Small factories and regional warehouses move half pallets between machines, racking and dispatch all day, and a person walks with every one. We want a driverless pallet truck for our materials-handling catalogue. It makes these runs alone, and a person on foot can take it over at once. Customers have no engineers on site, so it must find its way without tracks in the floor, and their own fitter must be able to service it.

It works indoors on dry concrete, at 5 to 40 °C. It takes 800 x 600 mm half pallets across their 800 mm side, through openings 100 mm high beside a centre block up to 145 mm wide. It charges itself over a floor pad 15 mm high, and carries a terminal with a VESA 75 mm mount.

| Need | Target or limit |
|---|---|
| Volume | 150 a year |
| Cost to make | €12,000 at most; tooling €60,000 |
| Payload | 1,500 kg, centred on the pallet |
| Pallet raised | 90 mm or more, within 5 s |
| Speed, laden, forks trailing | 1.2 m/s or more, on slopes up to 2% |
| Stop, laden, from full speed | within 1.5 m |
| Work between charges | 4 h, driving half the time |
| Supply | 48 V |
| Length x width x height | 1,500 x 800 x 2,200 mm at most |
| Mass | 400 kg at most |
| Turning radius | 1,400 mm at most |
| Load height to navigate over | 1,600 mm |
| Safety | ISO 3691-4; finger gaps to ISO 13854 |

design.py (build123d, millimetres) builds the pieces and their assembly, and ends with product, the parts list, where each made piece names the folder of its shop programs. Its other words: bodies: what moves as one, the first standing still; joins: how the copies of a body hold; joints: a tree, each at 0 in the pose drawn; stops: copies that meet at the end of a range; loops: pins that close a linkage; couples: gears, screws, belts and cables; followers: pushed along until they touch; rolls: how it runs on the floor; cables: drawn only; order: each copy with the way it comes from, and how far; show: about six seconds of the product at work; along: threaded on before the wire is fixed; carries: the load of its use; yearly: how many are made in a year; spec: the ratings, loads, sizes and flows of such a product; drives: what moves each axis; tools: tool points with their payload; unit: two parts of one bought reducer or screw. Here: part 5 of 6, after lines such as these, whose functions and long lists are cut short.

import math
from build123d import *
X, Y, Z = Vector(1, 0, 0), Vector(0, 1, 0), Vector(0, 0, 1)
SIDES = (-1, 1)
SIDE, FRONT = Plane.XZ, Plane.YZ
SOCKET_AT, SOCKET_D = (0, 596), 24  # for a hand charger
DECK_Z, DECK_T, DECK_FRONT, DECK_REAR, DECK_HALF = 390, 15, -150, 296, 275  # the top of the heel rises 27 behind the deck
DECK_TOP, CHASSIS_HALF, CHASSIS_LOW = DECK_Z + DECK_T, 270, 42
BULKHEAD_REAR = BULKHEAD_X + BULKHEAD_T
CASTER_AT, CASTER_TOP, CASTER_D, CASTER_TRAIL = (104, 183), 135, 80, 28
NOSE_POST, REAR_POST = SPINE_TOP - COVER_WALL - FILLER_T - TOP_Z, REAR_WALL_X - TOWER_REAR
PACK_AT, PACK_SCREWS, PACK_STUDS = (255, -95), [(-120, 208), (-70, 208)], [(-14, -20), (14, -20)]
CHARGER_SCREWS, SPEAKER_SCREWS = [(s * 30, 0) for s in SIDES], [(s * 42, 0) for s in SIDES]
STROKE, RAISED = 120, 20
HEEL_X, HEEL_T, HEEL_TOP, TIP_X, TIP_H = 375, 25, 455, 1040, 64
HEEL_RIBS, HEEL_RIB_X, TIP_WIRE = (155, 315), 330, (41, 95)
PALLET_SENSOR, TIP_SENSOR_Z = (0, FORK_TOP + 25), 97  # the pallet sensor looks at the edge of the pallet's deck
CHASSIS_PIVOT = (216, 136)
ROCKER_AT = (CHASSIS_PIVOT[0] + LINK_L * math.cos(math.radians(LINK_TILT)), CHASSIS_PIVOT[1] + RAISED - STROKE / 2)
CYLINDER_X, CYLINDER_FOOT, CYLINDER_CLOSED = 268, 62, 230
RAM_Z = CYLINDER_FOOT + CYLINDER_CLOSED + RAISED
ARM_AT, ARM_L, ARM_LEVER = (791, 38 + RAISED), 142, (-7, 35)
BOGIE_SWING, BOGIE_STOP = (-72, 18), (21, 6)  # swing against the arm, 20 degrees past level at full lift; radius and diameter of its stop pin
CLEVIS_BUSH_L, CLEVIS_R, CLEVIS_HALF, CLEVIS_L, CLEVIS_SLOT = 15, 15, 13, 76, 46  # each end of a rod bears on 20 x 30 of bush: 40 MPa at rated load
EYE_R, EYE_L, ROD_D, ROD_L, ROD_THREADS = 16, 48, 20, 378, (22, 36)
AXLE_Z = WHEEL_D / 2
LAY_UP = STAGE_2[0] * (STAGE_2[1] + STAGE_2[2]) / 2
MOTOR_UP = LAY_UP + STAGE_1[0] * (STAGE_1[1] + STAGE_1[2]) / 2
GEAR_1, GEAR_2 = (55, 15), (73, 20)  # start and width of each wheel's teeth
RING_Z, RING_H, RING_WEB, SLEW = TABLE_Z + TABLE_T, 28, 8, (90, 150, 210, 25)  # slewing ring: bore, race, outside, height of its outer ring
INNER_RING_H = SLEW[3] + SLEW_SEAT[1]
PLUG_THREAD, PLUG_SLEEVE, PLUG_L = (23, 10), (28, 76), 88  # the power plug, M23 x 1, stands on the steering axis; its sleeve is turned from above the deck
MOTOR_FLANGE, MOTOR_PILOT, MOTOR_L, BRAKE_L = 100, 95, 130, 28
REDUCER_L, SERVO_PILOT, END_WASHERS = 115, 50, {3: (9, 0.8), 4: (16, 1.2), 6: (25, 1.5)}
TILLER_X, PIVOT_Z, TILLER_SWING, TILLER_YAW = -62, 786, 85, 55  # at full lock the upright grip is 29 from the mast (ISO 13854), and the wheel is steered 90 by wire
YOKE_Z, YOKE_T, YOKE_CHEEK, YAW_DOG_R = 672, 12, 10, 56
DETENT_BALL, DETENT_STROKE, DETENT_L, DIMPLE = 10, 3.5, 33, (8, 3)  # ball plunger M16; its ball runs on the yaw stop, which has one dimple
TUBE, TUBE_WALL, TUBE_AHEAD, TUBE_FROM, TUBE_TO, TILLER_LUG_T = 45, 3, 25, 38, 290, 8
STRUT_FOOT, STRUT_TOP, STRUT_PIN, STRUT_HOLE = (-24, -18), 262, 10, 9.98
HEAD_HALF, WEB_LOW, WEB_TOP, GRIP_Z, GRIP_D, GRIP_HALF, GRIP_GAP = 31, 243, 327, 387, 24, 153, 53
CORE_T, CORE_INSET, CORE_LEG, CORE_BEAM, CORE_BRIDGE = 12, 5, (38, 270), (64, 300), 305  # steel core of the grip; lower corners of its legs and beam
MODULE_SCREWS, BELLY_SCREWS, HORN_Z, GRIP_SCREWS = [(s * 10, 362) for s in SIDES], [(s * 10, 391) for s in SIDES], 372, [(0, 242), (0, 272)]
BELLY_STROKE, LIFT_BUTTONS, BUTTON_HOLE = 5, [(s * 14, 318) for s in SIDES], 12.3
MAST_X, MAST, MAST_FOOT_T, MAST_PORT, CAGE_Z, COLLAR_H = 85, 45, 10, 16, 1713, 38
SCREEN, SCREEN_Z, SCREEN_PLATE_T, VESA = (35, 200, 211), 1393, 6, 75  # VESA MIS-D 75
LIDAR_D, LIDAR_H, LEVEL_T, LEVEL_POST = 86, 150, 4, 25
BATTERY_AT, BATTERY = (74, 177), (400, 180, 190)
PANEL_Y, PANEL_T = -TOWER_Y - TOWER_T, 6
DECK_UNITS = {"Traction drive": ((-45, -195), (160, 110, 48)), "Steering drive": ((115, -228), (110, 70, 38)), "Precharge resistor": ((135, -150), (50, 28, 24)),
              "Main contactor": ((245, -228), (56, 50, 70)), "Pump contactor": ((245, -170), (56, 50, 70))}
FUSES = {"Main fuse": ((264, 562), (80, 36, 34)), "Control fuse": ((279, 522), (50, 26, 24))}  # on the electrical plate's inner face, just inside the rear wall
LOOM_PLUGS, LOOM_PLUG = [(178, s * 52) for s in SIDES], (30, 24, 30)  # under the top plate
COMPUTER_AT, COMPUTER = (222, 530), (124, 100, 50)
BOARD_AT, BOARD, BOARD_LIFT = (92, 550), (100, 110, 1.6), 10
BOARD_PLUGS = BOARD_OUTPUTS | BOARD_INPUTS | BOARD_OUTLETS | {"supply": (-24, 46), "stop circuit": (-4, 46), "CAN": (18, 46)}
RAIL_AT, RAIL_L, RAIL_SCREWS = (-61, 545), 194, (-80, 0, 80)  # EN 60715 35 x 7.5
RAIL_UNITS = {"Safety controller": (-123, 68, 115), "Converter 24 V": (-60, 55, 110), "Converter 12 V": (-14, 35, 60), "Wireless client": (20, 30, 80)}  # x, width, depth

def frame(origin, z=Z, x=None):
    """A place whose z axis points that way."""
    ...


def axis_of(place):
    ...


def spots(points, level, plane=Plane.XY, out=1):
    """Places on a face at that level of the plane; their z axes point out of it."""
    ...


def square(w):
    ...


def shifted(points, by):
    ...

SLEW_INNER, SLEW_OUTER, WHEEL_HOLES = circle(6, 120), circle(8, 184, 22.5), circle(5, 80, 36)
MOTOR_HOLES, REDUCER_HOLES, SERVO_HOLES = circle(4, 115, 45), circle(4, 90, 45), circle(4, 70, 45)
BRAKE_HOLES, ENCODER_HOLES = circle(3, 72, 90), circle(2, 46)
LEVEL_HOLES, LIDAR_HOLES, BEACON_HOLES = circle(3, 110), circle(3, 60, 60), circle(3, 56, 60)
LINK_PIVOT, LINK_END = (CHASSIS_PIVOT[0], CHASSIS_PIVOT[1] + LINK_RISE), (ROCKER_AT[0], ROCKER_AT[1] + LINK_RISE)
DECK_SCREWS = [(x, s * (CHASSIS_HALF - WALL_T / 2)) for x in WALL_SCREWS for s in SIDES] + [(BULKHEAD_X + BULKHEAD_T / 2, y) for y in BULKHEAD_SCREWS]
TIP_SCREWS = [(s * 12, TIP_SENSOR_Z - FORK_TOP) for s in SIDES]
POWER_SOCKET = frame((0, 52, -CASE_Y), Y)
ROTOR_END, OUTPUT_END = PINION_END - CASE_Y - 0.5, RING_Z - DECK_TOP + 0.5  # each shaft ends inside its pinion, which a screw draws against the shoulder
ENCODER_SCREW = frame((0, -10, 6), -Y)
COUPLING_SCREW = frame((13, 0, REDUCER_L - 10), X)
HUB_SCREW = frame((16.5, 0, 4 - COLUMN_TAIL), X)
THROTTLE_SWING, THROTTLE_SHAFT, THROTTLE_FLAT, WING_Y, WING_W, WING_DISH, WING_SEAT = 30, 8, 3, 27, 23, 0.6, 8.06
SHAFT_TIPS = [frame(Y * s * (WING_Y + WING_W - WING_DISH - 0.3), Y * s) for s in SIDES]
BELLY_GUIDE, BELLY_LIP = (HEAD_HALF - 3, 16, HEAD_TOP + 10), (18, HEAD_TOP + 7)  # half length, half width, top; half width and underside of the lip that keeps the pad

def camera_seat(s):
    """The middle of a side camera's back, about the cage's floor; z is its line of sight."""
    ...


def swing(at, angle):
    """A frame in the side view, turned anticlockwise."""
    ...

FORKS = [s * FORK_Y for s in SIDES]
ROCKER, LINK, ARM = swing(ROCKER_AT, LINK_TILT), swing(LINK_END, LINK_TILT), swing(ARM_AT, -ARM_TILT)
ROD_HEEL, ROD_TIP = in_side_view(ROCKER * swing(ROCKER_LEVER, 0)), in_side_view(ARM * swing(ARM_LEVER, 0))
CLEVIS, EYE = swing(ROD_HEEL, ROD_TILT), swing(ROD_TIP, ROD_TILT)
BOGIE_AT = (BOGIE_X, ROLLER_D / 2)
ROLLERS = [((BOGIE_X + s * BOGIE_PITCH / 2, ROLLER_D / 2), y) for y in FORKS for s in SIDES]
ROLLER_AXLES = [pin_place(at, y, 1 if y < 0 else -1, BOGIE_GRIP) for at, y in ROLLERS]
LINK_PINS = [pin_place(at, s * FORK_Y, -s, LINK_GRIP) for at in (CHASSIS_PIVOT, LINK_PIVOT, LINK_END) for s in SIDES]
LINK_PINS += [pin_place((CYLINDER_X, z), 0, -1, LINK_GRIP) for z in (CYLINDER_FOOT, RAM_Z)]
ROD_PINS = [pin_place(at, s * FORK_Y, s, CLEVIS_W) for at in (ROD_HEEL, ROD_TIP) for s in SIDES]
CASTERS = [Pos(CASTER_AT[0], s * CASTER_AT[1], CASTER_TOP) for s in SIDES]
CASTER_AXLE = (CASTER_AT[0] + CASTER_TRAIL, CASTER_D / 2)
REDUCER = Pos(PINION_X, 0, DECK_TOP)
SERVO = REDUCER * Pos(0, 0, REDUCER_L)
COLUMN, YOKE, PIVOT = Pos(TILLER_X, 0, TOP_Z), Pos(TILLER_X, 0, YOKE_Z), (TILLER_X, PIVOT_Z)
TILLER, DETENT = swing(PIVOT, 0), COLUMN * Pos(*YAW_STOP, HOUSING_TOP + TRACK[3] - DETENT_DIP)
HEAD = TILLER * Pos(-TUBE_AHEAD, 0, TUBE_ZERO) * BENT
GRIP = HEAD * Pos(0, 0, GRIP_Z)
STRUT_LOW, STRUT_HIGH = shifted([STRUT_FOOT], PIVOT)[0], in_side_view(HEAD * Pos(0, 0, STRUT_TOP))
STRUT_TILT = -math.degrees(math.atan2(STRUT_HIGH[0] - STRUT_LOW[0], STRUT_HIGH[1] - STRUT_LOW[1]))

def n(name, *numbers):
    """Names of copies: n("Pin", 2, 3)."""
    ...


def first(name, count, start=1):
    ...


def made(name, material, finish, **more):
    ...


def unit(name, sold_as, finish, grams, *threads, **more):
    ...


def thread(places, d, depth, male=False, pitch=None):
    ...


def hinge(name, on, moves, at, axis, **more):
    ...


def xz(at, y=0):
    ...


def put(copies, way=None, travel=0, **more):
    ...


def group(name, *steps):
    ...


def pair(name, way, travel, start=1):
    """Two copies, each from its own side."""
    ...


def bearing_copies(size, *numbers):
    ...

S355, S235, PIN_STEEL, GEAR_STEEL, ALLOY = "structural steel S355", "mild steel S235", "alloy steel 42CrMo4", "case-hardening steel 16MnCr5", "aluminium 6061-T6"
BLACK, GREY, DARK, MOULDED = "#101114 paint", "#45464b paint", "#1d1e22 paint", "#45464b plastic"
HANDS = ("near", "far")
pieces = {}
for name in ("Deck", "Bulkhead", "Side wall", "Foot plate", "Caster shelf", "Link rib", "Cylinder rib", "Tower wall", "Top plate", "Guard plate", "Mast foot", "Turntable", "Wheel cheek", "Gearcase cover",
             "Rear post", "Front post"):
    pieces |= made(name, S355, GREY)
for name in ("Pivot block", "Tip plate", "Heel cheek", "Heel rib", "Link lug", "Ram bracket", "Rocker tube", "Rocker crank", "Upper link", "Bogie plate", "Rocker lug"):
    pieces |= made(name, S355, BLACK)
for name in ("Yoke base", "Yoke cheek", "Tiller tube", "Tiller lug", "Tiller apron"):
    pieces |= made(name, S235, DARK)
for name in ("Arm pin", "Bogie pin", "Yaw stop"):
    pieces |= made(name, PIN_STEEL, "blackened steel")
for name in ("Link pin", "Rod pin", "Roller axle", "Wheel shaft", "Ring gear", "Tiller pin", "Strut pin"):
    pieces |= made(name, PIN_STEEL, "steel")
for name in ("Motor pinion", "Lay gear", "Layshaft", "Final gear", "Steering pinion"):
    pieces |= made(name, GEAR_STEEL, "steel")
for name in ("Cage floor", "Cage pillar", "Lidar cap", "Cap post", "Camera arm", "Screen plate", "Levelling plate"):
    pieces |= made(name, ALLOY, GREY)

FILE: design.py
for entry in (
        made("Mast", "aluminium 6063-T6", GREY), made("Lidar cage", "aluminium 5052-H32", GREY), made("Spine cover", "PA12", GREY), made("Camera housing", "PA12", GREY),
        made("Nose cover", "ABS", MOULDED), made("Foot cover", "ABS", MOULDED), made("Grip half", "PC-ABS", MOULDED),
        made("Body shell", "HDPE", MOULDED), made("V trim", "ABS", "#c8921e plastic"), made("Corner lens", "resin", "#d8fff0 plastic"),
        made("Head front", "PA12", DARK), made("Head rear", "PA12", DARK), made("Butterfly", "ABS", "#d9962a plastic"),
        made("Heel plate", S355, BLACK, threads=thread(spots([PALLET_SENSOR], HEEL_T), 18, HEEL_T, pitch=1)), made("Fork", S355, BLACK), made("Fork stiffener", S355, BLACK), made("Wheel arm", PIN_STEEL, BLACK), made("Bogie bush", "phosphor bronze", "bronze"),
        made("Rocker shaft", PIN_STEEL, "steel"), made("Grip core", S355, DARK),
        made("Push rod", "steel C45", "zinc steel", threads=thread([frame((0, 0, 0), -Z)], 16, ROD_THREADS[0] - 4, True) + thread([Pos(0, 0, ROD_L)], 16, ROD_THREADS[1] - 4, True)),
        made("Rod clevis", "steel C45", "zinc steel", threads=thread([frame((CLEVIS_L, 0, 0), X)], 16, CLEVIS_L - CLEVIS_SLOT)),
        made("Rod eye", "steel C45", "zinc steel", threads=thread([frame((-EYE_L, 0, 0), -X)], 16, ROD_THREADS[0] + 1)),
        made("Gearcase", "cast iron", GREY), made("Wheel hub", "steel C45", "blackened steel"), made("Shaft spacer", "steel C45", "steel"),
        made("Tiller housing", ALLOY, "aluminium"), made("Tiller column", PIN_STEEL, "blackened steel"), made("Strut spacer", "acetal (POM)", "black plastic"),
        made("Electrical plate", ALLOY, "aluminium"), made("IO board", "FR4", "green plastic"),
        made("Cheek block", S355, GREY), made("Rear wall", S235, GREY), made("Ridge strip", "aluminium 5052-H32", GREY), made("Slot filler", "PA12", GREY),

        unit("Traction stator", "servo motor 48 V 1.2 kW 3000 rpm 3.8 Nm, 100 frame, sealed pinion shaft", "black paint", 3600, thread(spots(BRAKE_HOLES, -MOTOR_L, out=-1), 5, 12),
             thread([POWER_SOCKET], PLUG_THREAD[0], PLUG_THREAD[1] + 2, pitch=1)),
        unit("Motor plug", "keyed power plug M23 x 1, 4 poles, 30 A, with screw sleeve and cable gland", "nickel", 130, thread([Pos()], *PLUG_THREAD, True, 1)),
        unit("Traction rotor", "servo motor 48 V 1.2 kW 3000 rpm 3.8 Nm, 100 frame, sealed pinion shaft", "steel", 1400, thread([Pos(0, 0, ROTOR_END)], 4, 10)),
        unit("Motor brake", "spring-applied brake 24 V 20 W 6 Nm, keyed hub 12", "zinc steel", 1000, thread(spots(ENCODER_HOLES, BRAKE_L), 3, 8)),
        unit("Brake hub", "spring-applied brake 24 V 20 W 6 Nm, keyed hub 12", "steel", 110),
        unit("Motor encoder", "hollow-shaft safety encoder 5 V 2500 lines", "black plastic", 60), unit("Encoder hub", "hollow-shaft safety encoder 5 V 2500 lines", "steel", 15, thread([ENCODER_SCREW], 4, 4)),
        unit("Steering stator", "servo motor 48 V 400 W 3000 rpm 1.27 Nm, multi-turn absolute encoder, 60 frame", "black paint", 1000),
        unit("Steering rotor", "servo motor 48 V 400 W 3000 rpm 1.27 Nm, multi-turn absolute encoder, 60 frame", "steel", 350),
        unit("Reducer housing", "planetary reducer 40:1, 80 frame", "aluminium", 1600, thread(spots(SERVO_HOLES, REDUCER_L), 4, 12)),
        unit("Reducer output", "planetary reducer 40:1, 80 frame", "steel", 900, thread([frame(Z * OUTPUT_END, -Z)], 6, 16)),
        unit("Reducer input", "planetary reducer 40:1, 80 frame", "steel", 85, thread([COUPLING_SCREW], 5, 6)),
        unit("Slewing outer ring", "four-point slewing bearing 90 x 210, sealed", "steel", 2900),
        unit("Slewing inner ring", "four-point slewing bearing 90 x 210, sealed", "steel", 2100, thread(spots(SLEW_INNER, 0), 12, INNER_RING_H)),
        unit("Drive wheel", "bolt-on drive wheel 210 x 70, antistatic polyurethane on an iron centre, 5 holes on 80", "#b9b7ae plastic", 5400),
        unit("Load roller", "pallet truck roller 64 x 56 for 6203 bearings, Vulkollan polyurethane on a steel core, 400 kg", "#d3d1c8 plastic", 480),
        unit("Shaft seal", "radial shaft seal DIN 3760 35 x 47 x 7 NBR", "black rubber", 12, material="rubber NBR"),
        unit("Caster plate", "sprung swivel castor 80 x 36, 250 kg", "zinc steel", 850), unit("Caster fork", "sprung swivel castor 80 x 36, 250 kg", "zinc steel", 1000),
        unit("Caster wheel", "sprung swivel castor 80 x 36, 250 kg", "#d3d1c8 plastic", 600),
        unit("Cylinder barrel", "single-acting hydraulic cylinder 45 x 120, 16 MPa", BLACK, 2100), unit("Cylinder ram", "single-acting hydraulic cylinder 45 x 120, 16 MPa", "chrome", 1400),
        unit("Power pack", "hydraulic power pack 48 V 0.8 kW 3 L/min with relief, check and 24 V lowering valves", "aluminium", 7500,
             thread(spots(shifted(PACK_SCREWS, (-PACK_AT[1], 0)), BULKHEAD_REAR - PACK_AT[0], FRONT, -1), 10, 20)),
        unit("Gas spring barrel", "gas spring 6/15, stroke 54, 400 N", BLACK, 78), unit("Gas spring rod", "gas spring 6/15, stroke 54, 400 N", "chrome", 40),
        unit("Detent body", "ball plunger M16 x 33, 65 to 110 N, with thread lock", "blackened steel", 30, thread([Pos(0, 0, DETENT_L)], 16, DETENT_L, True)),
        unit("Detent ball", "ball plunger M16 x 33, 65 to 110 N, with thread lock", "steel", 4),
        unit("Battery", "LiFePO4 battery 48 V 50 Ah with protection, thermistors, CAN and a fused, switched charge port", "#2a4f8f paint", 30000),
        unit("Traction drive", "servo drive 48 V 30 A, 75 A peak, 24 V logic, CAN, safe torque off", "aluminium", 1100), unit("Steering drive", "servo drive 48 V 12 A, 30 A peak, 24 V logic, CAN, safe torque off", "aluminium", 400),
        unit("Main fuse", "fuse 63 A 80 V in its holder", "black plastic", 150), unit("Control fuse", "fuse 10 A 80 V in its holder", "black plastic", 50),
        unit("Precharge resistor", "aluminium-housed resistor 100 ohm 50 W", "aluminium", 40), unit("Loom plug", "flanged socket with keyed, latching plug, 16 poles", "black plastic", 40),
        unit("Charging socket", "panel socket 48 V 25 A with cap, keyed", "black plastic", 35, thread([Pos()], SOCKET_D, 12, True, 1)),
        unit("Charging socket nut", "panel nut M24 x 1", "nickel", 6, thread([frame((0, 0, 0), -Z)], SOCKET_D, 5, False, 1)),
        unit("Main contactor", "contactor 48 V 100 A, coil 24 V", "black plastic", 450), unit("Pump contactor", "contactor 48 V 50 A, coil 24 V", "black plastic", 400),
        unit("Computer", "fanless industrial computer 12 V 60 W with two PoE ports", "#55585e paint", 900), unit("Safety controller", "safety controller 24 V, PL d, with relay outputs, a two-axis speed monitor and a CANopen port", "#e3c21a plastic", 350),
        unit("Converter 24 V", "isolated DC converter 48 V to 24 V 240 W", "aluminium", 700), unit("Converter 12 V", "isolated DC converter 48 V to 12 V 100 W", "grey plastic", 220),
        unit("Wireless client", "Wi-Fi client and PoE switch 24 V 16 W", "grey plastic", 300), unit("DIN rail", "top-hat rail EN 60715 35 x 7.5", "zinc steel", 55),
        unit("Charging contacts", "sprung charging contact block 48 V 60 A", "copper", 600, thread(spots(CHARGER_SCREWS, 0, FRONT, -1), 6, 14)),
        unit("Speaker", "voice alarm 24 V 5 W", "black plastic", 180),
        unit("Proximity switch", "inductive proximity switch M8 x 1, 24 V, for flush mounting in steel, all-metal face, range 3", "stainless steel", 6, thread([frame((0, 0, 0), -Z)], 8, 22, True, 1)),
        unit("Pallet sensor", "photoelectric sensor M18 x 1, 24 V", "nickel", 45, thread([frame((0, 0, 0), -Z)], 18, 36, True, 1)),
        unit("Pallet sensor nut", "lock nut M18 x 1", "nickel", 7, thread([frame((0, 0, 0), -Z)], 18, 4, False, 1)),
        unit("Tip sensor", "photoelectric sensor 24 V, range 300", "black plastic", 15, thread(spots(TIP_SCREWS, 0), 3, 9)),
        unit("Stop button", "emergency stop button 22 mm, two NC contacts 24 V", "#d8232f plastic", 45, thread([Pos()], 22, 16, True, 1)),
        unit("Selector switch", "key selector switch 22 mm 24 V", "#1d1e22 plastic", 50, thread([Pos()], 22, 16, True, 1)),
        unit("Button nut", "panel nut M22 x 1", "black plastic", 2, thread([frame((0, 0, 0), -Z)], 22, 6, False, 1)),
        unit("Corner light strip", "LED strip 8 mm 24 V 1 W", "white plastic", 4), unit("Nose light", "LED neon strip 5 mm 24 V 2 W", "white plastic", 8),
        unit("Front camera", "depth camera 5 V 2 W USB", "black plastic", 110), unit("Side camera", "obstacle camera PoE 3 W", "#3a3b40 paint", 120),
        unit("Floor scanner", "laser obstacle scanner 24 V 6 W", GREY, 350),
        unit("Lidar", "navigation lidar 360 degrees PoE 10 W", "#2c2d31 paint", 850, thread(spots(LIDAR_HOLES, 0, out=-1), 5, 10)),
        unit("Beacon", "LED beacon 24 V 4 W", "#d8fff0 plastic", 160, thread(spots(BEACON_HOLES, 0, out=-1), 4, 9)),
        unit("Screen case", "touch panel 10 inch PoE 10 W", GREY, 1000, thread(spots(square(VESA), 0, out=-1), 4, 10)), unit("Screen display", "touch panel 10 inch PoE 10 W", "#dcdde6 plastic", 220),
        unit("Angle sensor", "hollow-shaft absolute encoder 12 V CAN, bore 25", "black plastic", 110), unit("Angle sensor hub", "hollow-shaft absolute encoder 12 V CAN, bore 25", "aluminium", 25, thread([HUB_SCREW], 4, 4)),
        unit("Throttle module", "tiller throttle module 12 V CAN with centring spring", "black plastic", 70, thread(spots(shifted(MODULE_SCREWS, (0, -GRIP_Z)), 17, FRONT), 3, 9)),
        unit("Throttle shaft", "tiller throttle module 12 V CAN with centring spring", "steel", 40, thread(SHAFT_TIPS, 3, 9)),
        unit("Belly switch", "belly switch with sprung pad, two NC contacts 24 V", "#c8202c plastic", 50, thread(spots(BELLY_SCREWS, HEAD_HALF - 3, FRONT), 3, 8)),
        unit("Belly pad", "belly switch with sprung pad, two NC contacts 24 V", "#c8202c plastic", 25),
        unit("Lift button", "momentary push button 12 mm 12 V", "#1d1e22 plastic", 6, thread([Pos()], 12, 11, True, 1)), unit("Lift button nut", "panel nut M12 x 1", "nickel", 1, thread([frame((0, 0, 0), -Z)], 12, 2.5, False, 1)),
        unit("Horn button", "push button 12 mm 12 V", "#18a83c plastic", 8, thread([Pos()], 12, 11, True, 1)), unit("Horn button nut", "panel nut M12 x 1", "nickel", 1, thread([frame((0, 0, 0), -Z)], 12, 2.5, False, 1)),
        unit("T nut", "T-slot nut M5, slot 6", "zinc steel", 7, thread([Pos(0, 0, 1.5)], 5, 5.5)),
        unit("Levelling post", "hex standoff M5 x 25", "nickel", 10, thread([Pos()], 5, 8, True), thread([Pos(0, 0, LEVEL_POST)], 5, 12)),
        unit("Nose standoff", "hex standoff M3 x 14", "nickel", 3, thread([Pos()], 3, 5, True), thread([Pos(0, 0, NOSE_POST)], 3, 7.2)),
        unit("Rear wall standoff", "hex standoff M6 x 130", "zinc steel", 85, thread([Pos()], 6, 8, True), thread([Pos(0, 0, REAR_POST)], 6, 14.4)),
        unit("Board standoff", "hex standoff M3 x 10", "nickel", 2, thread([Pos()], 3, 5, True), thread([Pos(0, 0, BOARD_LIFT)], 3, 7.2)),
        unit("Wheel key", "parallel key DIN 6885 A 8 x 7 x 56", "steel", 24), unit("Final gear key", "parallel key DIN 6885 A 8 x 7 x 18", "steel", 7), unit("Lay gear key", "parallel key DIN 6885 A 6 x 6 x 14", "steel", 4),
        unit("Shell sleeve", "flanged compression limiter M6, 9 x 5", "zinc steel", 3), unit("Arm cross pin", "spring pin ISO 8752 5 x 28", "blackened steel", 2.5, material="spring steel"),
        unit("Breather", "breather plug M8 x 1", "brass", 9, thread([Pos()], 8, 8, True, 1)), unit("Heel seal", "self-adhesive EPDM foam strip 30 x 15", "black rubber", 40, material="foam"),
        unit("Cable clamp", "split cable entry with strain relief 70 x 15, for 30, 5 and 4 mm", "black rubber", 55, material="rubber EPDM"),
        unit("Rear flap", "self-adhesive EPDM sealing strip 40 x 2", "black rubber", 48, material="rubber EPDM"), unit("Heel grommet", "blind rubber grommet 28 x 12", "black rubber", 4, material="rubber EPDM"),
        unit("Rocker shim", "pack of shim washers DIN 988 25 x 35, 2.5 thick", "steel", 9), unit("Arm shim", "pack of shim washers DIN 988 16 x 22, 1.5 thick", "steel", 2),
        unit("Oil plug", "screw plug DIN 906 M8 x 1", "zinc steel", 3, thread([Pos()], 8, 8, True, 1)), unit("Roller shim", "shim washer DIN 988 17 x 22 x 1", "steel", 1)):
    pieces |= entry
for name, size, grams in (("Arm bush", "16 x 18 x 15", 6), ("Rod bush", "20 x 23 x 30", 22), ("Clevis bush", "20 x 23 x 15", 11), ("Tiller bush", "16 x 18 x 8", 3), ("Link bush", "20 x 23 x 20", 15), ("Rocker bush", "25 x 28 x 30", 28)):
    pieces |= unit(name, f"steel-backed PTFE bush ISO 3547 {size}", "steel", grams)
for name, size, grams in (("Grommet", "3 x 6 x 2", 0.3), ("Drive grommet", "66 x 70 x 15", 10), ("Mast foot grommet", "18 x 22 x 10", 2), ("Cage floor grommet", "18 x 22 x 8", 2)):
    pieces |= unit(name, f"rubber grommet {size}", "black rubber", grams, material="rubber EPDM")
for name, d, grams in (("Butterfly washer", 3, 0.3), ("Motor pinion washer", 4, 1.7), ("Steering pinion washer", 6, 5.4)):
    pieces |= unit(name, f"wide washer for M{d}, {END_WASHERS[d][0]} x {END_WASHERS[d][1]}", "zinc steel", grams)
for name, d in (("Link pin circlip", 20), ("Rod pin circlip", 20), ("Roller circlip", 17), ("Rocker circlip", 25), ("Column circlip", 25), ("Tiller pin circlip", 16), ("Strut pin circlip", 10)):
    pieces |= unit(name, f"circlip DIN 471 {d}", "blackened steel", round(d * d / 300, 1), material="spring steel", flexible=True)

for size, names in {
        "BEARING 6205": ("Bearing 6205 inner", "Bearing 6205 outer"), "BEARING 6203": ("Bearing 6203 inner", "Bearing 6203 outer"), "BEARING 6003": ("Bearing 6003 inner", "Bearing 6003 outer"),
        "DIN6799 12": ("Bogie clip",), "ISO7089 M8": ("Yaw stop washer",), "ISO7380 M4x16": ("Flange screw",), "ISO2338 4x10": ("Scanner dowel",), "ISO2338 8x20": ("Cheek dowel",),
        "ISO4762 M3x6": ("Board screw",), "ISO4762 M3x8": ("Encoder screw",), "ISO4762 M3x10": ("Angle sensor screw",), "ISO4762 M4x8": ("Computer screw", "Fuse screw", "Motor pinion screw"), "ISO4762 M4x12": ("Screen screw", "Loom plug screw", "Foot cover screw"),
        "ISO4762 M4x16": ("Steering motor screw", "Scanner screw"), "ISO4762 M4x25": ("Spine screw",), "ISO4762 M4x70": ("Cap screw",),
        "ISO4762 M5x12": ("Deck unit screw", "Speaker screw", "Lidar screw"), "ISO4762 M5x30": ("Brake screw",), "ISO4762 M6x12": ("Steering pinion screw",), "ISO4762 M6x20": ("Yoke screw",),
        "ISO4762 M6x25": ("Reducer screw", "Contact screw"), "ISO4762 M6x65": ("Cage floor screw",), "ISO4762 M4x30": ("Side camera screw",), "ISO4762 M8x12": ("Steering stop",), "ISO4762 M8x16": ("Battery screw",), "ISO4762 M8x20": ("Traction motor screw",),
        "ISO4762 M10x12": ("Yaw dog",), "ISO7380 M6x12": ("Rear wall screw",),
        "ISO4762 M8x35": ("Ring gear screw", "Cheek screw", "Yaw stop screw"), "ISO4762 M10x16": ("Caster screw",), "ISO10642 M10x25": ("Mast bolt",), "ISO4762 M10x30": ("Power pack screw", "Wheel screw"), "ISO4762 M12x35": ("Slewing ring screw",),
        "ISO7380 M3x8": ("Lens screw", "Grip screw", "Butterfly screw"), "ISO7380 M3x10": ("Belly switch screw",), "ISO7380 M3x20": ("Throttle screw",), "ISO7380 M4x6": ("Rail screw",), "ISO7380 M4x10": ("Trim screw", "Beacon screw", "Cage screw"),
        "ISO7380 M6x16": ("Electrical plate screw", "Shell screw"), "ISO7380 M10x30": ("Cheek block screw",),
        "ISO10642 M3x12": ("Tip sensor screw",), "ISO10642 M3x10": ("Nose screw",), "ISO10642 M4x16": ("Pillar screw",), "ISO10642 M5x12": ("Screen plate screw", "Ridge screw"),
        "ISO10642 M6x16": ("Guard screw",), "ISO10642 M6x20": ("Tiller housing screw",), "ISO10642 M6x30": ("Mast foot screw", "Gearcase screw"), "ISO10642 M8x30": ("Top plate screw", "Deck screw", "Tower screw"), "ISO10642 M10x30": ("Turntable screw",),
        "TAPPING 3.5x16": ("Housing screw",), "TAPPING 3.5x38": ("Head screw",),
        "ISO4026 M4x4": ("Hub set screw", "Encoder set screw"), "ISO4026 M5x6": ("Coupling set screw",), "ISO2338 6x18": ("Bogie stop",),
        "ISO4035 M8x1": ("Switch nut",), "ISO4035 M16": ("Rod lock nut",), "ISO2338 6x20": ("Gearcase dowel",), "ISO2338 10x45": ("Strut dowel",),
        "INSERT M3x4": ("Lens insert",), "INSERT M4x5": ("Trim insert", "Flange insert")}.items():
    pieces |= {name: {"bought": size} for name in names}

bodies = {
    "chassis": n("Deck"),
    "steer": [*(c for name in ("Gearcase", "Gearcase cover", "Shaft seal", "Wheel cheek", "Traction stator", "Motor brake", "Motor encoder", "Turntable", "Ring gear", "Slewing outer ring") for c in n(name)),
              *first("Gearcase screw", 8), *first("Gearcase dowel", 2), *first("Oil plug", 2), "Breather-1", *n("Bearing 6205 outer", 1, 2), *first("Bearing 6003 outer", 2), *first("Traction motor screw", 4), *first("Brake screw", 3),
              *first("Encoder screw", 2), *first("Turntable screw", 3), *first("Ring gear screw", 8), *first("Cheek block", 2), *first("Cheek block screw", 4), *first("Cheek screw", 4), *first("Cheek dowel", 4),
              "Steering stop-3", "Cable clamp-1", "Motor plug-1"],
    "drive wheel": ["Wheel shaft-1", "Wheel key-1", "Final gear key-1", "Wheel hub-1", "Drive wheel-1", *first("Wheel screw", 5), "Final gear-1", *first("Shaft spacer", 2), *n("Bearing 6205 inner", 1, 2)],
    "layshaft": ["Layshaft-1", "Lay gear-1", "Lay gear key-1", *first("Bearing 6003 inner", 2)],
    "traction rotor": ["Traction rotor-1", "Motor pinion-1", "Motor pinion washer-1", "Motor pinion screw-1", "Brake hub-1", "Encoder hub-1", "Encoder set screw-1"],
    "steering pinion": ["Reducer output-1", "Steering pinion-1", "Steering pinion washer-1", "Steering pinion screw-1"],
    "steering rotor": ["Steering rotor-1", "Reducer input-1", "Coupling set screw-1"],
    "rocker": ["Rocker tube-1", *first("Rocker crank", 2), *first("Rocker bush", 2), *n("Link bush", 1, 2), *n("Rod pin", 1, 2), *n("Rod pin circlip", 1, 2)],
    "forks": ["Heel plate-1", "Heel seal-1", "Rocker shaft-1", "Pallet sensor-1", "Pallet sensor nut-1", *n("Link pin", 5, 6, 8), *n("Link pin circlip", 5, 6, 8),
              *(c for name in ("Fork", "Tip plate", "Heel cheek", "Rocker lug", "Heel rib", "Ram bracket", "Tip sensor", "Rocker circlip", "Heel grommet") for c in first(name, 2)),
              *(c for name in ("Fork stiffener", "Pivot block", "Link lug", "Arm bush", "Tip sensor screw", "Rocker shim") for c in first(name, 4))],
    "barrel": n("Cylinder barrel"),
    "ram": n("Cylinder ram"),
    "yoke": ["Tiller column-1", "Column circlip-1", "Angle sensor hub-1", "Hub set screw-1", "Yoke base-1", "Detent body-1", *first("Yaw dog", 2), "Tiller pin-1", "Tiller pin circlip-1", "Strut pin-1", "Strut pin circlip-1", "Foot cover-1",
             *n("Bearing 6205 inner", 3, 4), *first("Yoke cheek", 2), *first("Yoke screw", 4), *first("Strut spacer", 2), *first("Foot cover screw", 2), *n("Proximity switch", 5, 6), *n("Switch nut", 5, 6)],
    "tiller": ["Tiller tube-1", "Tiller apron-1", "Grip core-1", "Strut dowel-1", "Head front-1", "Head rear-1", "Throttle module-1", "Belly switch-1", "Horn button-1", "Horn button nut-1", *n("Strut spacer", 3, 4), *first("Head screw", 4),
               *first("Grip screw", 4), *(c for name in ("Tiller lug", "Tiller bush", "Grip half", "Throttle screw", "Belly switch screw", "Lift button", "Lift button nut") for c in first(name, 2))],
    "belly pad": n("Belly pad"),
    "throttle": ["Throttle shaft-1", *first("Butterfly", 2), *first("Butterfly washer", 2), *first("Butterfly screw", 2)],
    "detent ball": n("Detent ball"),
    "strut barrel": n("Gas spring barrel"),
    "strut rod": n("Gas spring rod"),
}
joints = [
    hinge("steer", "chassis", "steer", (0, 0, DECK_Z - SLEW[3] / 2), Z, range=[-92, 92]),
    hinge("traction", "steer", "drive wheel", (0, 0, AXLE_Z), Y),
    hinge("layshaft", "steer", "layshaft", (0, GEAR_2[0], AXLE_Z + LAY_UP), Y),
    hinge("traction rotor", "steer", "traction rotor", (0, 0, AXLE_Z + MOTOR_UP), Y),
    hinge("steering pinion", "chassis", "steering pinion", REDUCER.position, Z),
    hinge("steering rotor", "chassis", "steering rotor", SERVO.position, Z),
    hinge("cylinder foot", "chassis", "barrel", (CYLINDER_X, 0, CYLINDER_FOOT), Y),
    {"name": "lift", "type": "slide", "on": "barrel", "moves": "ram", "at": [CYLINDER_X, 0, RAM_Z - 100], "axis": [0, 0, 1], "range": [-RAISED, STROKE - RAISED]},
    hinge("rocker", "chassis", "rocker", xz(CHASSIS_PIVOT), Y),
    hinge("heel", "rocker", "forks", xz(ROCKER_AT), Y),
    hinge("tiller yaw", "chassis", "yoke", COLUMN.position, Z, range=[-TILLER_YAW, TILLER_YAW], holds_by=["Detent ball-1", "Yaw stop-1"]),
    {"name": "detent", "type": "slide", "on": "yoke", "moves": "detent ball", "at": list(DETENT.position + Z * DETENT_BALL / 2), "axis": [0, 0, 1], "range": [0, DETENT_STROKE]},
    hinge("tiller pitch", "yoke", "tiller", xz(PIVOT), -Y, range=[0, TILLER_SWING], holds_by="hand"),  # let go, the gas spring raises it and holds it against its stop
    hinge("throttle", "tiller", "throttle", GRIP.position, Y, range=[-THROTTLE_SWING, THROTTLE_SWING], holds_by="hand"),  # let go, the module's own spring centres it
    {"name": "belly", "type": "slide", "on": "tiller", "moves": "belly pad", "at": list((HEAD * Pos(0, 0, BELLY_LIP[1])).position), "axis": list(-axis_of(HEAD)), "range": [0, BELLY_STROKE],
     "holds_by": "hand"},  # let go, the switch's own spring returns it
    hinge("strut eye", "tiller", "strut barrel", xz(STRUT_HIGH), Y),
    {"name": "strut", "type": "slide", "on": "strut barrel", "moves": "strut rod", "at": xz(STRUT_LOW), "axis": [*(Vector(xz(STRUT_HIGH)) - Vector(xz(STRUT_LOW))).normalized()], "range": [0, 54]},
]
loops = [{"between": ["ram", "forks"], "at": [CYLINDER_X, 0, RAM_Z], "axis": [0, 1, 0]}, {"between": ["strut rod", "yoke"], "at": xz(STRUT_LOW), "axis": [0, 1, 0]}]
wheels = [["traction", "Drive wheel-1"]]
for k, (hand, y, s) in enumerate(zip(HANDS, FORKS, SIDES), 1):
    two = (2 * k - 1, 2 * k)
    bodies |= {f"{hand} link": [f"Upper link-{k}", *n("Link bush", k + 2, k + 4)],
               f"{hand} rod": [f"Push rod-{k}", f"Rod clevis-{k}", f"Rod eye-{k}", f"Rod lock nut-{k}", f"Rod bush-{k}", *n("Clevis bush", *two)],
               f"{hand} arm": [f"Wheel arm-{k}", f"Arm pin-{k}", f"Arm cross pin-{k}", f"Bogie stop-{k}", f"Rod pin-{k + 2}", f"Rod pin circlip-{k + 2}", *n("Bogie bush", *two), *n("Arm shim", *two)],
               f"{hand} bogie": [f"Bogie pin-{k}", *(c for name in ("Bogie plate", "Bogie clip", "Roller axle", "Roller circlip") for c in n(name, *two)),
                                 *first("Roller shim", 4, 4 * k - 3), *first("Bearing 6203 inner", 4, 4 * k - 3)],
               f"{hand} caster": [f"Caster fork-{k}"], f"{hand} caster wheel": [f"Caster wheel-{k}"]}
    joints += [hinge(f"{hand} link", "chassis", f"{hand} link", xz(LINK_PIVOT, y), Y), hinge(f"{hand} rod", "rocker", f"{hand} rod", xz(ROD_HEEL, y), Y),
               hinge(f"{hand} arm", "forks", f"{hand} arm", xz(ARM_AT, y), Y),
               hinge(f"{hand} bogie", f"{hand} arm", f"{hand} bogie", xz(BOGIE_AT, y), Y, range=list(BOGIE_SWING), after={"lift": 60}, holds_by="load"),  # the floor keeps it level
               hinge(f"{hand} caster", "chassis", f"{hand} caster", CASTERS[k - 1].position, Z), hinge(f"{hand} caster wheel", f"{hand} caster", f"{hand} caster wheel", xz(CASTER_AXLE, s * CASTER_AT[1]), Y)]
    loops += [{"between": [f"{hand} link", "forks"], "at": xz(LINK_END, y), "axis": [0, 1, 0]}, {"between": [f"{hand} rod", f"{hand} arm"], "at": xz(ROD_TIP, y), "axis": [0, 1, 0]}]
    wheels.append([f"{hand} caster wheel", f"Caster wheel-{k}"])
    for j in two:
        bodies[f"roller {j}"] = [f"Load roller-{j}", *n("Bearing 6203 outer", 2 * j - 1, 2 * j)]
        joints.append(hinge(f"roller {j}", f"{hand} bogie", f"roller {j}", xz(*ROLLERS[j - 1]), Y))
        wheels.append([f"roller {j}", f"Load roller-{j}"])


def join(kind, some, others):
    """Joins copy to copy; a shorter second list is shared out among the first."""
    return [[a, others[k * len(others) // len(some)], kind] for k, a in enumerate(some)]


# Every screw and nut on the deck, the drive, the linkage and the tiller's steelwork is set with medium threadlocker, which also seals the motor's four holes into the gearcase.
# The gearcase holds 0.3 litre of gear oil, up to its level plug, in which both gear wheels dip; its cover and the motor's flange lie on anaerobic sealant.
joins = [
    # MAG fillet welds
    *join("weld", [*first("Side wall", 2), *first("Caster shelf", 2), *first("Link rib", 4), *first("Cylinder rib", 2)], n("Bulkhead")),
    *join("weld", first("Side wall", 2), n("Foot plate")), *join("weld", first("Caster shelf", 2), first("Side wall", 2)),
    *join("weld", first("Rear post", 2), first("Side wall", 2)), ["Front post-1", "Foot plate-1", "weld"], *join("weld", first("Rocker lug", 2), first("Heel cheek", 2)),
    *join("weld", [*first("Fork", 2), *first("Fork stiffener", 4), *first("Heel cheek", 2), *first("Heel rib", 2), *first("Link lug", 4), *first("Rocker lug", 2), *first("Ram bracket", 2)], n("Heel plate")),
    *(j for name, count in (("Fork stiffener", 4), ("Pivot block", 4), ("Tip plate", 2)) for j in join("weld", first(name, count), first("Fork", 2))),
    *join("weld", first("Fork stiffener", 4), first("Pivot block", 4)),
    *(j for rib in first("Heel rib", 2) for j in join("weld", first("Heel cheek", 2) + first("Ram bracket", 2), [rib])),
    *join("weld", first("Rocker crank", 2), n("Rocker tube")), *join("weld", first("Yoke cheek", 2), n("Yoke base")), *join("weld", first("Tiller lug", 2) + n("Tiller apron") + n("Grip core"), n("Tiller tube")),
    *join("weld", first("Tiller lug", 2), n("Tiller apron")),
    # Bushes, bearings, gears
    *join("press", first("Arm bush", 4), first("Pivot block", 4)), *join("press", first("Rocker bush", 2), n("Rocker tube")), *join("press", first("Bogie bush", 4), first("Wheel arm", 2)),
    *join("press", first("Link bush", 6), first("Rocker crank", 2) + 2 * first("Upper link", 2)), *join("press", first("Rod bush", 2), first("Rod eye", 2)), *join("press", first("Clevis bush", 4), first("Rod clevis", 2)),
    *join("press", first("Tiller bush", 2), first("Tiller lug", 2)), *join("press", first("Bearing 6203 outer", 8), first("Load roller", 4)),
    *join("press", first("Bearing 6003 inner", 2), n("Layshaft")), *join("press", n("Bearing 6205 inner", 1, 2), n("Wheel shaft")), *join("press", n("Bearing 6205 outer", 3, 4), n("Tiller housing")),
    *join("press", ["Shaft seal-1", *first("Gearcase dowel", 2)], n("Gearcase")), *join("press", first("Cheek dowel", 4), 2 * n("Cheek block", 2, 1)),
    *join("press", first("Scanner dowel", 2), n("Guard plate")), ["Brake hub-1", "Traction rotor-1", "press"], ["Heel seal-1", "Heel plate-1", "glue"], ["Rear flap-1", "Rear wall-1", "glue"],
    ["Final gear-1", "Wheel shaft-1", "press"], ["Lay gear-1", "Layshaft-1", "press"], ["Motor pinion-1", "Traction rotor-1", "press"], ["Steering pinion-1", "Reducer output-1", "press"],
    *join("press", n("Bearing 6205 inner", 3, 4), n("Tiller column")), *join("press", first("Bogie stop", 2), first("Wheel arm", 2)), *join("press", first("Arm cross pin", 2), first("Wheel arm", 2)),
    *join("press", first("Link pin", 8), [*n("Link rib", 1, 4, 1, 4), *n("Link lug", 1, 4), "Cylinder rib-2", "Ram bracket-2"]), *join("press", first("Roller axle", 4), n("Bogie plate", 1, 4)),
    *join("press", ["Tiller pin-1", "Strut pin-1"], first("Yoke cheek", 2)),
    ["Strut dowel-1", "Tiller tube-1", "press"], ["Screen display-1", "Screen case-1", "glue"], ["Grip half-1", "Grip half-2", "glue"], ["Nose light-1", "Nose cover-1", "glue"],
    *join("glue", first("Lens insert", 4), 2 * first("Corner lens", 2)),  # resin does not melt
    *join("press", first("Trim insert", 8), n("V trim")), *join("press", first("Flange insert", 6), n("Body shell")),  # knurled, and pushed in hot
    *join("snap", first("Link pin circlip", 8), first("Link pin", 8)), *join("snap", first("Rod pin circlip", 4), first("Rod pin", 4)), *join("snap", first("Roller circlip", 4), first("Roller axle", 4)),
    *join("snap", first("Bogie clip", 4), first("Bogie pin", 2)), *join("snap", ["Column circlip-1", "Tiller pin circlip-1", "Strut pin circlip-1"], ["Tiller column-1", "Tiller pin-1", "Strut pin-1"]),
    *join("snap", first("Rocker circlip", 2), n("Rocker shaft")), *join("snap", [f"{name}-1" for name in RAIL_UNITS], n("DIN rail")),
]


def pinned(name, clip, k, place, travel):
    return [put(n(name, k), -axis_of(place), travel), put(n(clip, k), axis_of(place), 10)]


def from_inside(name, start):
    """A screw for each side wall of the shell, brought in through its open end."""
    return [put(n(name, start + k), path=[list(-Y * s * 60), [500, 0, 0]]) for k, s in enumerate(SIDES)]


def wheel_arm_steps(k):
    s, two = SIDES[k - 1], (2 * k - 1, 2 * k)
    along = axis_of(EYE * frame((0, 0, 0), -X))
    rollers = [group(f"roller {j}", put(n("Load roller", j)), put(bearing_copies("6203", 2 * j - 1), -Y, 15), put(bearing_copies("6203", 2 * j), Y, 15)) for j in two]
    return [*rollers,
            group(f"bogie {k}", put(n("Bogie plate", two[0])), put(n("Roller shim", 4 * k - 3, 4 * k - 1), Y, 10), put([f"@roller {j}" for j in two], Y, 30), put(n("Roller shim", 4 * k - 2, 4 * k), Y, 10),
                  put(n("Bogie plate", two[1]), Y, 20), *(step for j in two for step in pinned("Roller axle", "Roller circlip", j, ROLLER_AXLES[j - 1], 85))),
            group(f"rod {k}", put(n("Rod eye", k)), put(n("Rod bush", k), Y, 35), put(n("Push rod", k), along, 30), put(n("Rod lock nut", k), along, 35), put(n("Rod clevis", k), along, 30),
                  *pair("Clevis bush", Y, 20, two[0])),
            group(f"wheel arm {k}", put(n("Wheel arm", k)), put(n("Bogie bush", two[0]), Y, 20), put(n("Bogie bush", two[1]), -Y, 20), put([f"@bogie {k}"], -Z, 90), put(n("Bogie pin", k), Y * s, 105), put(n("Bogie stop", k), Y, 25),
                  put(n("Bogie clip", *two), -Z, 40), put([f"@rod {k}"], Z, 60), *pinned("Rod pin", "Rod pin circlip", k + 2, ROD_PINS[k + 1], 80))]


UP_TUBE, UP_STRUT, TILLER_BACK = axis_of(HEAD), axis_of(swing(STRUT_LOW, STRUT_TILT)), axis_of(HEAD * frame((0, 0, 0), X))
# Service: the rear wall is the hatch to both fuses, the contactors and the shell's two plugs; oil plugs and breather are reached from below.
# With the shell off, battery and electrics come out sideways, the traction motor forward (its plug unscrewed through the tower's window), the steering motor backward.
# With the truck jacked up, casters, power pack and drive wheel (cheek off, and steered to face the bulkhead) come out downward.
# Each link pin is drawn by the thread in its head. The cylinder's two are reached through the far side wall, with the forks blocked up at SERVICE_LIFT, and it comes out downward.
# Four more, drawn through the side walls, free the fork frame; the last two then come out through the heel's cheeks.
order = [
    # Chassis weldment
    put(n("Bulkhead")), *(put(n("Cylinder rib", k), X, 30) for k in (1, 2)), *(put(n("Link rib", k), X, 30) for k in (1, 2, 3, 4)), *pair("Side wall", Y, 30), put(first("Caster shelf", 2), -X, 30),
    put(n("Foot plate"), -X, 60), put(n("Front post"), Z, 20), put(first("Rear post", 2), X, 20),
    # Deck and what the chassis carries
    group("deck", put(n("Deck")), put(first("Tower wall", 2), Z, 30), put(first("Tower screw", 8), -Z, 40)), put(["@deck"], Z, 90), put(first("Deck screw", len(DECK_SCREWS)), Z, 40),
    put(n("Power pack"), X, 140), put(first("Power pack screw", 2), -X, 40), put(n("Charging contacts"), X, 70), put(first("Contact screw", 2), -X, 35), put(n("Speaker"), X, 70), put(first("Speaker screw", 2), X, 20),
    *(group(f"caster {k}", put([f"Caster {name}-{k}" for name in ("plate", "fork", "wheel")])) for k in (1, 2)), put(["@caster 1", "@caster 2"], -Z, 120), put(first("Caster screw", 8), -Z, 25),
    put(n("Steering stop", 1, 2), -Z, 20), put(n("Proximity switch", 1, 2), Z, 30), put(n("Switch nut", 1, 2), Z, 15), put(n("Proximity switch", 3, 4), -Y, 25), put(n("Switch nut", 3, 4), -Y, 18),
    # Steer-drive unit
    group("layshaft", put(n("Layshaft")), put(n("Lay gear key"), Z, 15), put(n("Lay gear"), -Y, 40), put(bearing_copies("6003", 1), -Y, 15), put(bearing_copies("6003", 2), Y, 20)),
    group("wheel shaft", put(n("Wheel shaft")), put(n("Final gear key"), Z, 15), put(n("Final gear"), Y, 50), put(n("Shaft spacer", 2), Y, 25), put(bearing_copies("6205", 2), Y, 20)),
    group("gear train", put(["@wheel shaft"]), put(["@layshaft"], Z, 40)),
    group("traction motor", put(["Traction stator-1", "Traction rotor-1"]), put(n("Motor pinion"), Y, 25), put(n("Motor pinion washer"), Y, 10), put(n("Motor pinion screw"), Y, 15), put(["Motor brake-1", "Brake hub-1"], -Y, 50), put(first("Brake screw", 3), -Y, 40),
          put(["Motor encoder-1", "Encoder hub-1"], -Y, 20), put(first("Encoder screw", 2), -Y, 15), put(n("Encoder set screw"), -Z, 20)),
    *(group(f"cheek block {k}", put(n("Cheek block", k)), put(n("Cheek dowel", 3 - k), Y, 20), put(n("Cheek dowel", 5 - k), -Y, 20)) for k in (1, 2)),
    # Both shafts go in together, in mesh, for the final gear lies between the lay gear and its bearing. The outer 6205 is pressed on while an anvil still reaches the shaft's other end.
    group("drive", put(n("Gearcase")), put(n("Shaft seal"), -Y, 15), put(first("Gearcase dowel", 2), Y, 20), put(["@gear train"], Y, 160),
          put(n("Wheel key"), Z, 15), put(n("Wheel hub"), -Y, 110), put(n("Shaft spacer", 1), -Y, 25), put(bearing_copies("6205", 1), -Y, 20), put(n("Gearcase cover"), Y, 30), put(first("Gearcase screw", 8), Y, 40),
          put(first("Oil plug", 2) + n("Breather"), Y, 15), put(["@traction motor"], -Y, 50), put(first("Traction motor screw", 4), -Y, 30),
          put(["@cheek block 1", "@cheek block 2"], -Y, 120), put(n("Turntable"), Z, 30), put(first("Turntable screw", 3), Z, 40),
          put(n("Drive wheel"), -Y, 110), put(first("Wheel screw", 5), -Y, 70), put(n("Wheel cheek"), -Y, 110), put(first("Cheek screw", 4), -Y, 40), put(first("Cheek block screw", 4), Z, 40),
          put(n("Cable clamp"), Z, 25), put(n("Ring gear"), Z, 30), put(n("Steering stop", 3), Z, 20), put(["Slewing outer ring-1", "Slewing inner ring-1"], Z, 40), put(first("Ring gear screw", 8), Z, 50)),
    put(["@drive"], -Z, 400), put(first("Slewing ring screw", 6), Z, 45), put(n("Drive grommet"), Z, 25), put(n("Motor plug"), Z, 100),
    group("steering gear", put(["Reducer housing-1", "Reducer output-1", "Reducer input-1"]), put(n("Steering pinion"), -Z, 40), put(n("Steering pinion washer"), -Z, 10), put(n("Steering pinion screw"), -Z, 20)),
    put(["@steering gear"], Z, 280), put(first("Reducer screw", 4), Z, 240), put(["Steering stator-1", "Steering rotor-1"], Z, 120), put(first("Steering motor screw", 4), Z, 120),
    put(n("Coupling set screw"), X, 150),
    # Fork frame and lift
    *wheel_arm_steps(1), *wheel_arm_steps(2),
    group("rocker", put(n("Rocker tube")), *pair("Rocker crank", Y, 70), *pair("Rocker bush", Y, 40), *pair("Link bush", Y, 30)),
    *(group(f"link {k}", put(n("Upper link", k)), put(n("Link bush", k + 2, k + 4), Y, 30)) for k in (1, 2)),
    *(group(f"fork {k}", put(n("Fork", k)), *(put(n(name, j), -Z, 70) for name in ("Fork stiffener", "Pivot block") for j in (2 * k - 1, 2 * k)), put(n("Tip plate", k), X, 20)) for k in (1, 2)),
    group("fork frame", put(n("Heel plate")), *(put(n("Link lug", k), -X, 30) for k in (1, 2, 3, 4)), *(put(n("Ram bracket", k), -X, 30) for k in (1, 2)), put(n("Heel rib", 1), -Z, 30), put(n("Heel rib", 2), Z, 40),
          put(first("Rocker lug", 2), -X, 30), *pair("Heel cheek", Y, 30), put(["@fork 1", "@fork 2"], X, 30), put(n("Heel seal"), -X, 20), *pair("Arm bush", Y, 25), *pair("Arm bush", Y, 25, 3),
          put(first("Tip sensor", 2), -X, 20), put(first("Tip sensor screw", 4), X, 20), put(n("Pallet sensor"), -X, 50), put(n("Pallet sensor nut"), -X, 35),
          put(["@wheel arm 1", "@wheel arm 2"], -Z, 120), put(first("Arm shim", 4), -Z, 40), *pair("Arm pin", Y, 120), put(first("Arm cross pin", 2), -axis_of(ARM), 40),
          put(["@rocker"], -X, 80), put(first("Rocker shim", 2), -X, 50), put(n("Rocker shaft"), Y, 510), *pair("Rocker shim", Y, 10, 3), *pair("Rocker circlip", Y, 10),
          *(step for k in (1, 2) for step in pinned("Rod pin", "Rod pin circlip", k, ROD_PINS[k - 1], 62)),
          put(["Cylinder barrel-1", "Cylinder ram-1"], -X, 80), *pinned("Link pin", "Link pin circlip", 8, LINK_PINS[7], 230),
          put(["@link 1", "@link 2"], -X, 60), *(step for k in (5, 6) for step in pinned("Link pin", "Link pin circlip", k, LINK_PINS[k - 1], 90)), *pair("Heel grommet", Y, 20)),
    put(["@fork frame"], X, 150), *(step for k in (1, 2, 3, 4) for step in pinned("Link pin", "Link pin circlip", k, LINK_PINS[k - 1], 120)), *pinned("Link pin", "Link pin circlip", 7, LINK_PINS[6], 305),
    # Electrics
    put(n("Electrical plate"), -Y, 40), put(first("Electrical plate screw", 4), -Y, 25), put([f"{name}-1" for name in FUSES], Y, 40), put(first("Fuse screw", 4), Y, 15),
    put(n("DIN rail"), -Y, 20), put(first("Rail screw", 3), -Y, 15),
    put([f"{name}-1" for name in DECK_UNITS], Z, 80), put(first("Deck unit screw", 14), Z, 20),
    *(put(n(name), -Y, 130) for name in RAIL_UNITS), put(n("Computer"), -Y, 60), put(first("Computer screw", 4), -Y, 15),
    put(first("Board standoff", 4), -Y, 15), put(n("IO board"), -Y, 20), put(first("Board screw", 4), -Y, 12),
    group("top plate", put(n("Top plate")), put(n("Tiller housing"), Z, 90), put(first("Tiller housing screw", 4), Z, 25), put(n("Yaw stop"), Z, 15), put(first("Yaw stop washer", 2), -Z, 10),
          put(first("Yaw stop screw", 2), -Z, 40), put(first("Loom plug", 2), -Z, 15), put(first("Loom plug screw", 4), -Z, 20), put(bearing_copies("6205", 4), Z, 40),
          put(bearing_copies("6205", 3), -Z, 25), put(n("Tiller column"), Z, 130), put(n("Column circlip"), -Z, 40), put(["Angle sensor-1", "Angle sensor hub-1"], -Z, 45), put(first("Angle sensor screw", 2), -Z, 40),
          put(n("Hub set screw"), X, 15)),
    put(["@top plate"], Z, 110), put(first("Top plate screw", 8), Z, 40), put(first("Rear wall standoff", 4), X, 20),
    # Mast
    group("screen", put(["Screen case-1", "Screen display-1"])),
    group("lidar", put(n("Levelling plate")), put(n("Lidar"), Z, 20), put(first("Lidar screw", 3), -Z, 18)),
    group("cap", put(n("Lidar cap")), put(n("Beacon"), Z, 20), put(first("Beacon screw", 3), -Z, 15)),
    group("mast", put(n("Mast")), put(n("Mast foot"), -Z, 20), put(first("Mast foot screw", 4), -Z, 40), put(n("Mast foot grommet"), -Z, 20), put(n("T nut", 1), Z, 370), put(n("T nut", 2), Z, 370), put(n("Screen plate"), -X, 20),
          put(first("Screen plate screw", 2), -X, 20), put(["@screen"], -X, 20), put(first("Screen screw", 4), X, 18), put(n("Camera arm"), Z, 70), put(n("Cage floor"), Z, 20),
          put(first("Cage floor screw", 4), Z, 75), put(n("Cage floor grommet"), Z, 20), put(first("Cage pillar", 4), Z, 15), put(first("Pillar screw", 4), -Z, 22),
          *(step for k, s in enumerate(SIDES, 1) for step in (put(n("Side camera", k), axis_of(camera_seat(s)), 20), put(n("Side camera screw", 2 * k - 1, 2 * k), axis_of(camera_seat(s)), 40))),
          put(first("Levelling post", 3), Z, 15), put(["@lidar"], Z, 20), put(n("Lidar screw", 4, 5, 6), Z, 18), put(n("Lidar cage"), Z, 200), put(first("Cage screw", 2), Z, 15), put(n("Grommet"), Z, 10),
          put(first("Cap post", 2), Z, 15), put(["@cap"], Z, 20), put(first("Cap screw", 2), Z, 80)),
    put(["@mast"], Z, 40), put(first("Mast bolt", 4), Z, 35),
    # Tiller
    group("yoke", put(n("Yoke base")), put(first("Yoke cheek", 2), Z, 20), put(first("Yaw dog", 2), -Z, 20), *pair("Proximity switch", Y, 20, 5), *pair("Switch nut", Y, 20, 5)),
    put(["@yoke"], Z, 50), put(first("Yoke screw", 4), Z, 28), put(["Detent body-1", "Detent ball-1"], Z, 40),
    group("tiller arm", put(n("Tiller tube")), *pair("Tiller lug", Y, 20), put(n("Tiller apron"), -X, 20), put(n("Grip core"), UP_TUBE, 30), *pair("Tiller bush", Y, 15),
          put(["Gas spring barrel-1", "Gas spring rod-1"], -UP_STRUT, 330), put(n("Strut spacer", 3, 4), path=[list(UP_TUBE * ((TUBE_TO + CORE_BRIDGE) / 2 - STRUT_TOP)), list(TILLER_BACK * 40)]),
          put(n("Strut dowel"), Y, 55), put(n("Strut spacer", 1, 2), -Z, 40)),
    put(n("Foot cover"), Z, 162), put(["@tiller arm"], Z, 80),
    # The foot cover is held up the tube while the pins go in
    *(put(n(name), way, travel, aside={"Foot cover-1": [0, 0, 147]}) for name, way, travel in (("Tiller pin", -Y, 95), ("Tiller pin circlip", Y, 10), ("Strut pin", Y, 95), ("Strut pin circlip", -Y, 10))),
    put(first("Foot cover screw", 2), Z, 50), *pair("Grip half", TILLER_BACK, 40), put(n("Grip screw", 1, 2), -TILLER_BACK, 15), put(n("Grip screw", 3, 4), TILLER_BACK, 15),
    group("throttle", put(["Throttle module-1", "Throttle shaft-1"]), *pair("Butterfly", Y, 30), *pair("Butterfly washer", Y, 10), *pair("Butterfly screw", Y, 12)),
    group("head rear", put(n("Head rear")), put(first("Lift button", 2), TILLER_BACK, 20), put(first("Lift button nut", 2), -TILLER_BACK, 35),
          put(["@throttle"], -TILLER_BACK, 70), put(first("Throttle screw", 2), TILLER_BACK, 25)), put(["@head rear"], TILLER_BACK, 65),
    group("head front", put(n("Head front")), put(n("Horn button"), -TILLER_BACK, 20), put(n("Horn button nut"), TILLER_BACK, 35)), put(["@head front"], -TILLER_BACK, 40),
    put(first("Head screw", 4), TILLER_BACK, 60), put(["Belly switch-1", "Belly pad-1"], UP_TUBE, 30), put(first("Belly switch screw", 2), TILLER_BACK, 15),
    # Guard, battery and covers; they come off in the reverse order, with mast, tiller and forks in place
    put(n("Guard plate"), -Z, 20), put(first("Guard screw", 8), -Z, 22), put(first("Scanner dowel", 2), Z, 15), put(n("Battery"), Y, 220), put(first("Battery screw", 4), Z, 25),
    put(first("Nose standoff", 2), Z, 25), put(n("Slot filler"), Y, 160), put(n("Ridge strip"), Z, 30), put(first("Ridge screw", 2), Z, 20),
    group("trim", put(n("V trim")), put(first("Trim insert", 6), X, 12), *pair("Trim insert", -Y, 12, 7)),
    *(group(f"light {k}", put(n("Corner lens", k)), put(n("Lens insert", k), X, 10), put(n("Lens insert", k + 2), -Y * s, 10), put(n("Corner light strip", k), (X - Y * s).normalized(), 20)) for k, s in enumerate(SIDES, 1)),
    group("front camera", put(n("Camera housing")), put(n("Front camera"), X, 65)),
    group("shell", put(n("Body shell")), put(first("Flange insert", 6), X, 12), put(["@trim"], -X, 140), put(first("Trim screw", 6), X, 20), *from_inside("Trim screw", 7),
          *(put([f"@light {k}"], (Y * s - X).normalized(), 30) for k, s in enumerate(SIDES, 1)), put(first("Lens screw", 2), X, 20), *from_inside("Lens screw", 3),
          put(["@front camera"], -X, 20), put(first("Housing screw", 4), X, 25), put(first("Stop button", 2) + first("Selector switch", 2), Z, 45), put(first("Button nut", 4), -Z, 640)),
    put(["@shell"], -X, 640), put(first("Shell sleeve", 4), Z, 12), put(first("Shell screw", 4), Z, 22), put(n("Shell sleeve", 5), -X, 12), put(n("Shell screw", 5), -X, 22), put(first("Flange screw", 6), X, 22),
    put(n("Floor scanner"), -X, 80), put(first("Scanner screw", 2), Z, 25),
    group("nose", put(n("Nose cover")), put(n("Nose light"), -X, 10)), put(["@nose"], -X, 320), put(first("Nose screw", 2), Z, 15), put(n("Spine cover"), Z, 40), put(first("Spine screw", 2), Z, 40),
    group("rear wall", put(n("Rear wall")), put(n("Rear flap"), -X, 10), put(n("Charging socket"), X, 40), put(n("Charging socket nut"), -X, 35)),
    put(["@rear wall"], path=[[8, 0, 0], [0, 0, 12], [80, 0, 0]]), put(first("Rear wall screw", 4), X, 20),
]


def cable(d, colour, *way):
    """A cable along straight runs with rounded corners; a body's name fixes the points after it to that body."""
    points, owners, body = [], [], "chassis"
    for item in way:
        if isinstance(item, str):
            body = item
        else:
            points.append(Vector(item))
            owners.append(body)
    runs = [(b - a).normalized() for a, b in zip(points, points[1:])]
    cuts = [0, *(3.5 * d * math.tan(math.radians(a.get_angle(b)) / 2) for a, b in zip(runs, runs[1:])), 0]
    through = []
    for k, run in enumerate(runs):
        spare = (points[k + 1] - points[k]).length - cuts[k] - cuts[k + 1]
        ends = [(owners[k], points[k] + run * cuts[k]), (owners[k + 1], points[k + 1] - run * cuts[k + 1])]
        if spare < 1:
            ends = ends[1:] if k == len(runs) - 1 else ends[:1]
        through += [[owner, list(p), list(run)] for owner, p in ends]
    return {"d": d, "finish": f"{colour} rubber", "through": through}


FACE_Y = PANEL_Y - PANEL_T


def board_plug(name, y):
    """The way into a socket of the IO board from the plane at y."""
    x, z = shifted([BOARD_PLUGS[name]], BOARD_AT)[0]
    return [(x, y, z), (x, FACE_Y - BOARD_LIFT - BOARD[2], z)]


def terminal(name, level, along, y):
    """The way into the upper (1) or lower (-1) terminal row of a unit on the rail."""
    x, _, depth = RAIL_UNITS[name]
    return [(x + along, y, RAIL_AT[1] + 34 * level), (x + along, FACE_Y - depth - 6, RAIL_AT[1] + 34 * level)]


def computer_port(k, y):
    x, z = COMPUTER_AT[0] - 49 + 14 * k, COMPUTER_AT[1] + COMPUTER[1] / 2 - 11
    return [(x, y, z), (x, FACE_Y - COMPUTER[2], z)]


def drive_port(name, along, z):
    """The way down into the socket row of a drive."""
    (x, y), (_, width, height) = DECK_UNITS[name]
    return [(x + along, y + width / 2 - 11, z), (x + along, y + width / 2 - 11, DECK_TOP + height)]


def stud(name, side, z):
    (x, y), (length, _, height) = DECK_UNITS[name]
    return [(x + side * length / 4, y, z), (x + side * length / 4, y, DECK_TOP + height)]


def fuse_stud(name, side, y):
    (x, z), (length, _, height) = FUSES[name]
    return [(x + side * length / 4, y, z), (x + side * length / 4, PANEL_Y + height, z)]


def on_battery(x, y, z):
    return BATTERY_AT[0] + x, BATTERY_AT[1] + y, z


def coil(name):
    (x, y), (length, _, _) = DECK_UNITS[name]
    return [(x - length / 2, y, 458), (x - length / 2 - 18, y, 458)]


def on_tiller(*points):
    return [(HEAD * Pos(*p)).position for p in points]


def out_of_tower(x, y, z, name, depth):
    """From inside the tower through its window to the IO board."""
    return [(x, y, z), (x, depth, z), *board_plug(name, depth)]


def down_the_mast(x, y, z):
    return [(MAST_X + x, y, z), (MAST_X + x, y, 600)]


def down_the_column(x, y):
    return ["yoke", (TILLER_X + x, y, YOKE_Z + 30), (TILLER_X + x, y, YOKE_Z), "chassis", (TILLER_X + x, y, 530)]


def over_the_heel(y, lane):
    """Up the heel plate to its upper rib, then in a loop that takes up the stroke, and in through the tower's open back."""
    under, off = HEEL_RIBS[1] - 6, abs(lane)
    return [(HEEL_X - 6, y, under), (335, lane, under), (312, lane, under), (312, lane, 400), "chassis", (308, lane, 530), (255, lane, 530), (255, lane, 408 + off), (215, -off, 408 + off), (162 - off, -off, 408 + off)]


def to_safety(x, z, level, along, y):
    """Out to the plane at y, and into the safety controller."""
    return [(x, y, z), *terminal("Safety controller", level, along, y)]


def loom_plug(s, k, z):
    """The way into one of the two plugs from behind the top plate."""
    x, y = LOOM_PLUGS[s > 0]
    return [(214 + 5 * k, y + s * (4 * k - 10), z), (x + LOOM_PLUG[0] / 2, y + s * (4 * k - 10), z)]


def from_plug(s, k, y):
    return [*loom_plug(s, k, 608)[::-1], (214 + 5 * k, y, 608)]


def under_the_roof(k, z):
    """From the shell's front, clipped to its inside, to the near plug."""
    y = -130 - 5 * k
    return [(-178, y, z), (-178, y, 580), (-140, y, 628), (214 + 5 * k, y, 628), *loom_plug(-1, k, 616)]
